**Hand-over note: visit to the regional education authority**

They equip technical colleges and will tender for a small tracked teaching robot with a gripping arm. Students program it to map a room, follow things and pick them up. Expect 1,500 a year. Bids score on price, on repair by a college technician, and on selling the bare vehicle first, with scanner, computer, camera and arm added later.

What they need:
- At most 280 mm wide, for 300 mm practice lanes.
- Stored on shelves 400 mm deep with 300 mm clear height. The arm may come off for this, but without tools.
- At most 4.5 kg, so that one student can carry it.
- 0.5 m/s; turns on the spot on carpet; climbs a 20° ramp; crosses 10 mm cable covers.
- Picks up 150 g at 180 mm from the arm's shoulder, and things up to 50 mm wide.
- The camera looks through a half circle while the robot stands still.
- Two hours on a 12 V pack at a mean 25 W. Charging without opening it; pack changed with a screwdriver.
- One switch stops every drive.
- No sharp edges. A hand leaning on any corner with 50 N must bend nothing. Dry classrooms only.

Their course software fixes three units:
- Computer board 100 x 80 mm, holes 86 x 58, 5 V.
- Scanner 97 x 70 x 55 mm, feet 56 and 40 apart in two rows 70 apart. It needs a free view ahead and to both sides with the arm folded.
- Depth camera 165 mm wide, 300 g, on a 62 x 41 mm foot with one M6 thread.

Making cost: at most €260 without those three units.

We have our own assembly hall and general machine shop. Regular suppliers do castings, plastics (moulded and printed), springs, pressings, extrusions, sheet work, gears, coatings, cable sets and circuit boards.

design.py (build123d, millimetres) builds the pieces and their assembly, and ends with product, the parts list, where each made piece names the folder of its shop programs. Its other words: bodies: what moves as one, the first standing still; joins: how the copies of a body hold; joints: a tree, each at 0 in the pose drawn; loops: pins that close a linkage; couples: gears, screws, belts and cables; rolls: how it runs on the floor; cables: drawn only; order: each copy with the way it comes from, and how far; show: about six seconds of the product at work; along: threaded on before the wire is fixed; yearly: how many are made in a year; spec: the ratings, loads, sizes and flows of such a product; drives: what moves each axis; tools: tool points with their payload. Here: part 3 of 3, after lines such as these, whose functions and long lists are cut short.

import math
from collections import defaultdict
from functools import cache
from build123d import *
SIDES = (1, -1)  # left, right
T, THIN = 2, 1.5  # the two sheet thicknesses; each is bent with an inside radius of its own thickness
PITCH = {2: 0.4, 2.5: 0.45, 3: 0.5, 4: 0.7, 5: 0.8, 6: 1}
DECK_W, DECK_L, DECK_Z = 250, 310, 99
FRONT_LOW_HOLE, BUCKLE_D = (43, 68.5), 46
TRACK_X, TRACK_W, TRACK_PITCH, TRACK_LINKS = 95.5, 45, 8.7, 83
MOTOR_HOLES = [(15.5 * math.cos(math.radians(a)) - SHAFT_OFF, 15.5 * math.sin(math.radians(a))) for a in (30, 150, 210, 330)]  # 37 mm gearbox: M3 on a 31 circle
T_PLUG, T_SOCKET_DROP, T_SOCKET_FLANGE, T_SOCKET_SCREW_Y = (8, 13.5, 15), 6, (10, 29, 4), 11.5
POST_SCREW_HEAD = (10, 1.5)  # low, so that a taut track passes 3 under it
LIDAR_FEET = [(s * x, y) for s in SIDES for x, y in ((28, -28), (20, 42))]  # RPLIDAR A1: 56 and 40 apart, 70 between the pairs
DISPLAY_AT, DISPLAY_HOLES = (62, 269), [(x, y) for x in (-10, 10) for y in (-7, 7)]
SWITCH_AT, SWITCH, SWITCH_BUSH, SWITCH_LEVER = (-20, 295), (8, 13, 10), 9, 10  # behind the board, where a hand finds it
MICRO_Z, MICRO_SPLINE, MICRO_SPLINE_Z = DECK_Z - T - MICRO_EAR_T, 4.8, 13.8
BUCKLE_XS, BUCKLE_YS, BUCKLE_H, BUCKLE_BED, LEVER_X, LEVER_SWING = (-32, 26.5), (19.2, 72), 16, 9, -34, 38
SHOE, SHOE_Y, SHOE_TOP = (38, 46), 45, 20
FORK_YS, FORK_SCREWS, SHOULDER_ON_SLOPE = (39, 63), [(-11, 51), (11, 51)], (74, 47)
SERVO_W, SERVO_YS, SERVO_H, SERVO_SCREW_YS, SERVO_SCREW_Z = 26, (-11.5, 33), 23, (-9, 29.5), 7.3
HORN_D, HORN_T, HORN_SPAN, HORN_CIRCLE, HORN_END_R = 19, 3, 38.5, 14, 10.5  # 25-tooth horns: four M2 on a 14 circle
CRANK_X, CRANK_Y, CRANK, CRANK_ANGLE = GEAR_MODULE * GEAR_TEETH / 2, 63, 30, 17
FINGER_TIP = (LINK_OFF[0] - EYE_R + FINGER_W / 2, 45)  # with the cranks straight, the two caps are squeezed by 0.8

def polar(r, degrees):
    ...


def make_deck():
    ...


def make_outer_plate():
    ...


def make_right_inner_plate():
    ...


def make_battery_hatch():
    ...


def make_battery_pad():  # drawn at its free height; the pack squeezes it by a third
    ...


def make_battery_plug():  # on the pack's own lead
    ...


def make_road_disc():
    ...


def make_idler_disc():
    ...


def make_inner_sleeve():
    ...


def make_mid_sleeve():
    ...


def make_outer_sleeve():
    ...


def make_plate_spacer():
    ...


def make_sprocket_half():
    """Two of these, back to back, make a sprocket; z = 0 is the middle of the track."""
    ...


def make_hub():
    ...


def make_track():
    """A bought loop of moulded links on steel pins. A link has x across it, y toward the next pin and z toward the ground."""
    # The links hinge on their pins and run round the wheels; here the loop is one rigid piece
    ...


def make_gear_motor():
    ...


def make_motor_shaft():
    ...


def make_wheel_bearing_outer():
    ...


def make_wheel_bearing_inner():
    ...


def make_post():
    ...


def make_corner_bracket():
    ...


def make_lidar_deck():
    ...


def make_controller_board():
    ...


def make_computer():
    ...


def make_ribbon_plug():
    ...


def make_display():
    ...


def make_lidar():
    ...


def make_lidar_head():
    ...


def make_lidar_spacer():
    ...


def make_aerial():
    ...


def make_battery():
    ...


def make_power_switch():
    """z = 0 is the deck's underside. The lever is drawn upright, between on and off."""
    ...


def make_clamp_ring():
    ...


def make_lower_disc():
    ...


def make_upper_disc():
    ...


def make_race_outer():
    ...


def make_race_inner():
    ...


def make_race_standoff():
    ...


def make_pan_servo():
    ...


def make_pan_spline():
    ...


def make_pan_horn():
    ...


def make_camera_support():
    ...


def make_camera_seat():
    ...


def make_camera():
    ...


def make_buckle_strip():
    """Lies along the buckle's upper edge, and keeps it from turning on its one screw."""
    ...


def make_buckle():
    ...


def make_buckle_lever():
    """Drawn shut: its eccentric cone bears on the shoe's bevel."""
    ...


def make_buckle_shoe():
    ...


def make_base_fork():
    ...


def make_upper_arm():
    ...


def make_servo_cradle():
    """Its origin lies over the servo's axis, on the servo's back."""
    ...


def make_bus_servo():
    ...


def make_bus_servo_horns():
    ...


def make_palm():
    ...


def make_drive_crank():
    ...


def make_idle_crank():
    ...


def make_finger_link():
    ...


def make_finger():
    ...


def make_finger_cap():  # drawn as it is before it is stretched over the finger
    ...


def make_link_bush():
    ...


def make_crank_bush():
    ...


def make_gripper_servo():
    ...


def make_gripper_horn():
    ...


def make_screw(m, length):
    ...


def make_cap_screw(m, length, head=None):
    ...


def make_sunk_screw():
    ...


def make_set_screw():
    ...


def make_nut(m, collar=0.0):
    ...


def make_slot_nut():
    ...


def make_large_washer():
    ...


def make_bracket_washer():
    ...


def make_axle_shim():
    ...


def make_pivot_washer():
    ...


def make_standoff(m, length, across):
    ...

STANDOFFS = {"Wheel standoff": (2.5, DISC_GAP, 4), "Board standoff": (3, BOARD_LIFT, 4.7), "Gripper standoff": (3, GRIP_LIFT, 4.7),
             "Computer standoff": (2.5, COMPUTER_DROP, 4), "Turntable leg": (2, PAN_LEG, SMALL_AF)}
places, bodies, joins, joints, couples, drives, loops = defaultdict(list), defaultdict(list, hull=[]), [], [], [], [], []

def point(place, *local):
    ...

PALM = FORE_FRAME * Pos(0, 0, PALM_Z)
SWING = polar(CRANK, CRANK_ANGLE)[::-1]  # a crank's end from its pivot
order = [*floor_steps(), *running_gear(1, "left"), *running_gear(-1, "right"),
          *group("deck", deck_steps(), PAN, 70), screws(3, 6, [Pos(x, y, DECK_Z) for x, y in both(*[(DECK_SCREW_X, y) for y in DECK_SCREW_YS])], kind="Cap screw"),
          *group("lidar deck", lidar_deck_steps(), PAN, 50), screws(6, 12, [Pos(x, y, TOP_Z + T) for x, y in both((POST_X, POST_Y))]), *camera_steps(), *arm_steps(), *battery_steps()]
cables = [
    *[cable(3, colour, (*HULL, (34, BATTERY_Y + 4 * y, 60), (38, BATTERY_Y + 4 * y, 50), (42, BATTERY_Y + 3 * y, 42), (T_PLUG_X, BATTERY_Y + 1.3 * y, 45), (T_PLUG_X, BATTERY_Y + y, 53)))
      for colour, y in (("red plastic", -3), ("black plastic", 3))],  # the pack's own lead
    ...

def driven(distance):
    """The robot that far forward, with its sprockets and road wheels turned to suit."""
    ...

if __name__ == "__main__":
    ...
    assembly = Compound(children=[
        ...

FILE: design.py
        *[place * make_gear_motor() for place in places["Gear motor"]],  # Gear motor
        *[place * make_motor_shaft() for place in places["Motor shaft"]],  # Motor shaft
        *[place * make_sprocket_half() for place in places["Sprocket half"]],  # Sprocket half
        *[place * make_track() for place in places["Track"]],  # Track
        *[place * make_hub() for place in places["Hub"]],  # Hub
        *[place * make_set_screw() for place in places["Set screw"]],  # Set screw
        *[place * make_large_washer() for place in places["Large washer"]],  # Large washer
        *[place * make_plate_spacer() for place in places["Plate spacer"]],  # Plate spacer
        *[place * make_standoff(*STANDOFFS["Wheel standoff"]) for place in places["Wheel standoff"]],  # Wheel standoff
        *[place * make_road_disc() for place in places["Road disc"]],  # Road disc
        *[place * make_wheel_bearing_outer() for place in places["Wheel bearing outer"]],  # Wheel bearing outer
        *[place * make_wheel_bearing_inner() for place in places["Wheel bearing inner"]],  # Wheel bearing inner
        *[place * make_mid_sleeve() for place in places["Mid sleeve"]],  # Mid sleeve
        *[place * make_axle_shim() for place in places["Axle shim"]],  # Axle shim
        *[place * make_inner_sleeve() for place in places["Inner sleeve"]],  # Inner sleeve
        *[place * make_idler_disc() for place in places["Idler disc"]],  # Idler disc
        *[place * make_outer_plate() for place in places["Outer plate"]],  # Outer plate
        *[place * make_outer_sleeve() for place in places["Outer sleeve"]],  # Outer sleeve
        places["Right inner plate"][0] * make_right_inner_plate(),  # Right inner plate-1
        places["Buckle"][0] * make_buckle(),  # Buckle-1
        places["Buckle lever"][0] * make_buckle_lever(),  # Buckle lever-1
        places["Buckle shoe"][0] * make_buckle_shoe(),  # Buckle shoe-1
        places["Deck"][0] * make_deck(),  # Deck-1
        places["Pan servo"][0] * make_pan_servo(),  # Pan servo-1
        places["Pan spline"][0] * make_pan_spline(),  # Pan spline-1
        places["Pan horn"][0] * make_pan_horn(),  # Pan horn-1
        places["Upper disc"][0] * make_upper_disc(),  # Upper disc-1
        places["Lower disc"][0] * make_lower_disc(),  # Lower disc-1
        *[place * make_race_standoff() for place in places["Race standoff"]],  # Race standoff
        places["Race outer"][0] * make_race_outer(),  # Race outer-1
        places["Race inner"][0] * make_race_inner(),  # Race inner-1
        *[place * make_standoff(*STANDOFFS["Turntable leg"]) for place in places["Turntable leg"]],  # Turntable leg
        *[place * make_clamp_ring() for place in places["Clamp ring"]],  # Clamp ring
        *[place * make_post() for place in places["Post"]],  # Post
        *[place * make_standoff(*STANDOFFS["Board standoff"]) for place in places["Board standoff"]],  # Board standoff
        places["Controller board"][0] * make_controller_board(),  # Controller board-1
        places["Power switch"][0] * make_power_switch(),  # Power switch-1
        places["Buckle strip"][0] * make_buckle_strip(),  # Buckle strip-1
        places["Lidar"][0] * make_lidar(),  # Lidar-1
        places["Lidar head"][0] * make_lidar_head(),  # Lidar head-1
        *[place * make_lidar_spacer() for place in places["Lidar spacer"]],  # Lidar spacer
        places["Lidar deck"][0] * make_lidar_deck(),  # Lidar deck-1
        *[place * make_aerial() for place in places["Aerial"]],  # Aerial
        *[place * make_corner_bracket() for place in places["Corner bracket"]],  # Corner bracket
        *[place * make_sunk_screw() for place in places["Sunk screw"]],  # Sunk screw
        *[place * make_bracket_washer() for place in places["Bracket washer"]],  # Bracket washer
        *[place * make_slot_nut() for place in places["Slot nut"]],  # Slot nut
        places["Display"][0] * make_display(),  # Display-1
        *[place * make_standoff(*STANDOFFS["Computer standoff"]) for place in places["Computer standoff"]],  # Computer standoff
        places["Computer"][0] * make_computer(),  # Computer-1
        places["Ribbon plug"][0] * make_ribbon_plug(),  # Ribbon plug-1
        places["Camera seat"][0] * make_camera_seat(),  # Camera seat-1
        places["Camera"][0] * make_camera(),  # Camera-1
        places["Camera support"][0] * make_camera_support(),  # Camera support-1
        *[place * make_servo_cradle() for place in places["Servo cradle"]],  # Servo cradle
        *[place * make_bus_servo() for place in places["Bus servo"]],  # Bus servo
        *[place * make_bus_servo_horns() for place in places["Bus servo horns"]],  # Bus servo horns
        places["Upper arm"][0] * make_upper_arm(),  # Upper arm-1
        places["Drive crank"][0] * make_drive_crank(),  # Drive crank-1
        places["Idle crank"][0] * make_idle_crank(),  # Idle crank-1
        places["Gripper servo"][0] * make_gripper_servo(),  # Gripper servo-1
        places["Gripper horn"][0] * make_gripper_horn(),  # Gripper horn-1
        *[place * make_crank_bush() for place in places["Crank bush"]],  # Crank bush
        places["Palm"][0] * make_palm(),  # Palm-1
        *[place * make_standoff(*STANDOFFS["Gripper standoff"]) for place in places["Gripper standoff"]],  # Gripper standoff
        *[place * make_finger() for place in places["Finger"]],  # Finger
        *[place * make_finger_cap() for place in places["Finger cap"]],  # Finger cap
        *[place * make_finger_link() for place in places["Finger link"]],  # Finger link
        *[place * make_link_bush() for place in places["Link bush"]],  # Link bush
        *[place * make_pivot_washer() for place in places["Pivot washer"]],  # Pivot washer
        places["Base fork"][0] * make_base_fork(),  # Base fork-1
        places["Battery hatch"][0] * make_battery_hatch(),  # Battery hatch-1
        places["Battery pad"][0] * make_battery_pad(),  # Battery pad-1
        places["Battery plug"][0] * make_battery_plug(),  # Battery plug-1
        places["Battery"][0] * make_battery(),  # Battery-1
        *[place * make_nut(6) for place in places["Aerial nut"]],  # Aerial nut
        *[place * make_cap_screw(4, 60) for place in places["Axle bolt"]],  # Axle bolt
        *[place * make_cap_screw(2.5, 6) for place in places["Cap screw M2.5x6"]],  # Cap screw M2.5x6
        *[place * make_cap_screw(3, 6) for place in places["Cap screw M3x6"]],  # Cap screw M3x6
        *[place * make_cap_screw(6, 12, POST_SCREW_HEAD) for place in places["Post screw"]],  # Post screw
        *[place * make_screw(4, 65) for place in places["Idler bolt"]],  # Idler bolt
        *[place * make_nut(3, 1.6) for place in places["Lock nut M3"]],  # Lock nut M3
        *[place * make_nut(4, 1.8) for place in places["Lock nut M4"]],  # Lock nut M4
        *[place * make_nut(2) for place in places["Nut M2"]],  # Nut M2
        *[place * make_nut(2.5) for place in places["Nut M2.5"]],  # Nut M2.5
        *[place * make_screw(2.5, 6) for place in places["Screw M2.5x6"]],  # Screw M2.5x6
        *[place * make_screw(2.5, 8) for place in places["Screw M2.5x8"]],  # Screw M2.5x8
        *[place * make_screw(2.5, 14) for place in places["Screw M2.5x14"]],  # Screw M2.5x14

        *[place * make_screw(2, 16) for place in places["Screw M2x16"]],  # Screw M2x16
        *[place * make_screw(2, 5) for place in places["Screw M2x5"]],  # Screw M2x5
        *[place * make_screw(2, 6) for place in places["Screw M2x6"]],  # Screw M2x6
        *[place * make_screw(2, 8) for place in places["Screw M2x8"]],  # Screw M2x8
        *[place * make_screw(3, 10) for place in places["Screw M3x10"]],  # Screw M3x10
        *[place * make_screw(3, 14) for place in places["Screw M3x14"]],  # Screw M3x14
        *[place * make_screw(3, 5) for place in places["Screw M3x5"]],  # Screw M3x5
        *[place * make_screw(3, 6) for place in places["Screw M3x6"]],  # Screw M3x6
        *[place * make_screw(4, 8) for place in places["Screw M4x8"]],  # Screw M4x8
        *[place * make_screw(5, 8) for place in places["Screw M5x8"]],  # Screw M5x8
        *[place * make_screw(6, 10) for place in places["Screw M6x10"]],  # Screw M6x10
        *[place * make_screw(6, 12) for place in places["Screw M6x12"]],  # Screw M6x12
        places["Socket nut"][0] * make_nut(8),  # Socket nut-1
        places["Switch nut"][0] * make_nut(6),  # Switch nut-1
        *[place * make_screw(2.2, 6.5) for place in places["Tapping screw"]],  # Tapping screw
    ])

GREEN, BLACK, SHEET = "#0f9d63 anodised aluminium", "#1d1d20 anodised aluminium", "aluminium 5052-H32"


def made(name, material, finish):
    return {name: {"folder": name.lower().replace(" ", "_"), "material": material, "finish": finish}}


def bought(name, what, material, finish, grams, threads=()):
    return {name: {"bought": what, "material": material, "finish": finish, "grams": grams, **({"threads": list(threads)} if threads else {})}}


def thread(m, start, end, male=False, pitch=None):
    return {"male": male, "d": m, "pitch": pitch or PITCH[m], "from": list(start), "to": list(end)}


def standoff(name, m, length, across):
    depth = min(3.2 * m, length / 2)
    grams = round(0.0085 * (0.866 * across**2 * length - 1.1 * m**2 * depth), 2)
    return bought(name, f"hexagon standoff M{m} x {length}, {across} across flats, brass", "brass", "brass", grams,
                  [thread(m, (0, 0, 0), (0, 0, depth)), thread(m, (0, 0, length), (0, 0, length - depth))])


MOTOR = "520 gear motor 12 V 4 W, 1:56 spur gearbox 37 mm, 205 rpm, 0.64 N m, 11-line Hall encoder"
BUS_SERVO = "serial bus servo 15 kg cm, 6 to 7.4 V, metal gears, 300 deg, with driven and idle horn"
GRIPPER_SERVO = "serial bus servo 6 kg cm, 6 V, with slip clutch and round horn"
PAN_SERVO = "hobby servo micro 14 g, metal gears, 6 V, 0.18 N m"
LIDAR = "lidar RPLIDAR A1, 5 V 2 W, 12 m, with its belt motor"
BUCKLE = "quick-release clamp with sprung cam lever and shoe"
WHEEL_BEARING, RACE = "flanged ball bearing MF106ZZ 6 x 10 x 3", "ball bearing 6811ZZ 55 x 72 x 9"

product = {
    "name": "Tracked robot with arm",
    "yearly": 1500,
    "pieces": {
        **made("Deck", SHEET, GREEN), **made("Floor", SHEET, GREEN), **made("Lidar deck", SHEET, GREEN),
        **made("Left inner plate", SHEET, BLACK), **made("Right inner plate", SHEET, BLACK), **made("Outer plate", SHEET, BLACK), **made("Battery case", SHEET, BLACK), **made("Battery hatch", SHEET, GREEN),
        **made("Road disc", SHEET, GREEN), **made("Idler disc", SHEET, GREEN),
        **made("Inner sleeve", "aluminium 6061-T6", "aluminium"), **made("Mid sleeve", "aluminium 6061-T6", "aluminium"), **made("Outer sleeve", "aluminium 6061-T6", "aluminium"),
        **made("Plate spacer", "aluminium 6061-T6", "aluminium"), **made("Hub", "brass C360", "brass"), **made("Sprocket half", "PA6", "#77777a plastic"),
        **made("Post", "aluminium 6063-T6", BLACK), **made("Controller board", "FR4", "black plastic"),
        **made("Clamp ring", SHEET, BLACK), **made("Lower disc", SHEET, BLACK), **made("Upper disc", SHEET, BLACK), **made("Race standoff", "brass C360", "brass"),
        **made("Camera support", "ABS", "black plastic"), **made("Camera seat", "ABS", "black plastic"),
        **made("Buckle strip", SHEET, BLACK), **made("Base fork", SHEET, BLACK), **made("Servo cradle", SHEET, GREEN), **made("Upper arm", SHEET, GREEN),
        **made("Palm", SHEET, BLACK), **made("Drive crank", SHEET, BLACK), **made("Idle crank", SHEET, BLACK), **made("Finger link", SHEET, BLACK), **made("Finger", SHEET, BLACK),
        **made("Link bush", "brass C360", "brass"), **made("Crank bush", "brass C360", "brass"),
        **bought("Track", f"track chain {TRACK_W} wide, {TRACK_LINKS} nylon links of {TRACK_PITCH} pitch on steel pins", "PA6", "black plastic", 155),
        **bought("Gear motor", MOTOR, "steel", "zinc steel", 146, [thread(3, (x, y, 0), (x, y, -4)) for x, y in MOTOR_HOLES]),
        **bought("Motor shaft", MOTOR, "steel", "steel", 6),
        **bought("Wheel bearing outer", WHEEL_BEARING, "bearing steel", "steel", 0.55), **bought("Wheel bearing inner", WHEEL_BEARING, "bearing steel", "steel", 0.25),
        **bought("Race outer", RACE, "bearing steel", "ground steel", 52), **bought("Race inner", RACE, "bearing steel", "ground steel", 31),
        **bought("Battery", "lithium battery pack 3S2P 18650, 12.6 V 5000 mAh, 10 A, with protection board and thermistor", "lithium cells in PVC", "blue plastic", 300),
        **bought("Battery socket", "T-plug, male, in a panel holder, 25 A", "PA6", "red plastic", 4, [thread(2.5, (0, s * T_SOCKET_SCREW_Y, 0), (0, s * T_SOCKET_SCREW_Y, T_SOCKET_FLANGE[2])) for s in SIDES]),
        **bought("Battery plug", "T-plug, female, 25 A", "PA6", "red plastic", 3),
        **bought("Battery pad", "self-adhesive foam pad 50 x 30 x 3", "foam", "black foam", 0.5),
        **bought("Charge socket", "DC panel socket 4.0 x 1.7, 2 A", "brass", "nickel", 3, [thread(8, (0, 0, 0), (0, 0, -12), True, 0.75)]),
        **bought("Light bar", "RGB light bar, 10 LEDs, 5 V 1.5 W", "FR4", "white plastic", 5),
        **bought("Power switch", "miniature toggle switch, on-off, bush M6 x 0.75", "PBT", "red plastic", 5, [thread(6, (0, 0, 0), (0, 0, SWITCH_BUSH), True, 0.75)]),
        **bought("Display", "OLED display module 0.91 inch, 3.3 V, in its holder", "ABS", "black plastic", 5, [thread(2, (x, y, 0), (x, y, -4)) for x, y in DISPLAY_HOLES]),
        **bought("Computer", "Jetson Nano single-board computer with heat sink and radio card, 5 V 10 W", "FR4 and aluminium", "dark grey plastic", 140),
        **bought("Lidar", LIDAR, "ABS", "black plastic", 110, [thread(2.5, (x, y, 0), (x, y, 8)) for x, y in LIDAR_FEET]), **bought("Lidar head", LIDAR, "ABS", "black plastic", 60),
        **bought("Lidar spacer", "aluminium round spacer M3 x 6, plain, outside 6", "aluminium", BLACK, 0.3),
        **bought("Ribbon plug", "IDC socket 2 x 20, 2.54 pitch", "PBT", "grey plastic", 4),
        **bought("Aerial", "aerial 2.4 and 5 GHz with bulkhead plug", "TPE", "black plastic", 10, [thread(6, (0, 0, 0), (0, 0, -8), True, 0.75)]),
        **bought("Corner bracket", "die-cast corner bracket 28 x 28 x 20 for profile 20", "aluminium A380", "aluminium", 10),
        **bought("Slot nut", "slide-in T-nut M5 for a 6 mm slot", "mild steel", "zinc steel", 1, [thread(5, (0, 0, 1.3), (0, 0, -3.1))]),
        **bought("Pan servo", PAN_SERVO, "PA6", "black plastic", 13), **bought("Pan spline", PAN_SERVO, "brass", "brass", 1, [thread(2, (0, 0, MICRO_SPLINE_Z), (0, 0, MICRO_SPLINE_Z - 5))]),
        **bought("Pan horn", "round servo horn, 21-tooth spline, aluminium", "aluminium", "aluminium", 2, [thread(2, (*polar(HORN_CIRCLE / 2, 45 + 90 * k), 0), (*polar(HORN_CIRCLE / 2, 45 + 90 * k), -HORN_T)) for k in range(4)]),
        **bought("Camera", "depth camera Astra Pro, USB 5 V 2.5 W", "ABS", "#2b2b2e plastic", 300, [thread(6, (0, 0, 0), (0, 0, 8))]),
        **bought("Buckle", BUCKLE, "aluminium", BLACK, 70, [thread(6, (0, BUCKLE_D, 0), (0, BUCKLE_D, BUCKLE_BED))]), **bought("Buckle lever", BUCKLE, "aluminium", BLACK, 16),
        **bought("Buckle shoe", BUCKLE, "aluminium", "dark grey paint", 32, [thread(4, (x, y, SHOE_TOP), (x, y, SHOE_TOP - 8)) for x, y in FORK_SCREWS]),
        **bought("Bus servo", BUS_SERVO, "PA6", "black plastic", 44, [thread(2, (s * SERVO_W / 2, y, SERVO_SCREW_Z), (s * (SERVO_W / 2 - 5), y, SERVO_SCREW_Z)) for s in SIDES for y in SERVO_SCREW_YS]),
        **bought("Bus servo horns", BUS_SERVO, "aluminium", "aluminium", 6, [thread(2, (*polar(HORN_CIRCLE / 2, 90 * k), s * HORN_SPAN / 2), (*polar(HORN_CIRCLE / 2, 90 * k), s * (HORN_SPAN / 2 - HORN_T))) for s in SIDES for k in range(4)]),
        **bought("Gripper servo", GRIPPER_SERVO, "PA6", "black plastic", 49),
        **bought("Gripper horn", GRIPPER_SERVO, "aluminium", "aluminium", 3, [thread(2, (*polar(HORN_CIRCLE / 2, 45 + 90 * k), 0), (*polar(HORN_CIRCLE / 2, 45 + 90 * k), HORN_T)) for k in range(4)]),
        **bought("Finger cap", "dip-moulded grip cap for flat bar 6 x 2, 24 long", "rubber", "black rubber", 1),
        **bought("Idler bolt", "long pan-head machine screw M4 x 65", "mild steel", "nickel", 6, [thread(4, (0, 0, -40), (0, 0, -65), True)]),
        **bought("Axle bolt", "socket cap screw M4 x 60, class 12.9, thread 20 long", "alloy steel 42CrMo4", "nickel", 6.5, [thread(4, (0, 0, -40), (0, 0, -60), True)]),
        **bought("Axle shim", "shim ring 4 x 8 x 0.5, steel, DIN 988", "steel", "steel", 0.15),
        **bought("Post screw", "ultra-low-head socket screw M6 x 12, head 10 x 1.5", "steel", "nickel", 3, [thread(6, (0, 0, 0), (0, 0, -12), True)]),
        **bought("Sunk screw", "countersunk machine screw ISO7046 M3 x 10", "mild steel", "nickel", 0.6, [thread(3, (0, 0, -1.65), (0, 0, -10), True)]),
        **bought("Bracket washer", "large washer ISO7093 M3, 9 x 0.8", "mild steel", "zinc steel", 0.35),
        **bought("Large washer", "large washer ISO7093 M4, 12 x 1", "mild steel", "zinc steel", 0.8),
        **{name: entry for kind, sizes in STANDOFFS.items() for name, entry in standoff(kind, *sizes).items()},
        **{name: {"bought": name.replace("Screw", "ISO7045"), "finish": "nickel"} for name in places if name.startswith("Screw ")},
        **{name: {"bought": name.replace("Cap screw", "ISO4762"), "finish": "nickel"} for name in places if name.startswith("Cap screw ")},
        "Pivot washer": {"bought": "ISO7089 M3"}, "Set screw": {"bought": "ISO4026 M3x3"}, "Tapping screw": {"bought": "TAPPING 2.2x6.5", "finish": "blackened steel"},
        "Lock nut M4": {"bought": "ISO10511 M4"}, "Lock nut M3": {"bought": "ISO10511 M3"}, "Nut M2": {"bought": "ISO4032 M2"}, "Nut M2.5": {"bought": "ISO4032 M2.5"},
        "Aerial nut": {"bought": "ISO4035 M6x0.75"}, "Switch nut": {"bought": "ISO4035 M6x0.75"}, "Socket nut": {"bought": "ISO4035 M8x0.75"}, "Clinch nut": {"bought": "CLINCH M3"},
    },
    "bodies": dict(bodies),
    "joins": joins,
    "joints": joints,
    "loops": loops,
    "couples": couples,
    "drives": drives,
    "rolls": {"along": [0, -1, 0], "wheels": []},
    "tools": [{"on": "Palm-1", "at": point(PALM, 0, CRANK_Y + SWING[1] + FINGER_TIP[1] - 10, T / 2), "payload_kg": 0.15}],
    "cables": cables,
    "order": order,
    "show": [
        {"move": {**driven(200), "lidar": 720, "pan": 55}, "seconds": 1.5},
        {"move": {"lidar": 1440, "pan": -45, "shoulder": 60, "elbow": -70, "gripper": 60}, "seconds": 1.2},
        {"move": {"lidar": 2160, "pan": 0, "shoulder": 135, "elbow": -140}, "seconds": 1.2},
        {"move": {"lidar": 2520, "gripper": -5}, "seconds": 0.6},
        {"move": {"lidar": 3240, "shoulder": 20, "elbow": -45}, "seconds": 1.2},
        {"move": {**driven(0), "lidar": 3960, "shoulder": 0, "elbow": 0, "gripper": 0}, "seconds": 1.3},
    ],
    "spec": {"grams": 3500, "size": [DECK_W, None, None], "volts": 12, "watts": 25, "run_hours": 2},
}
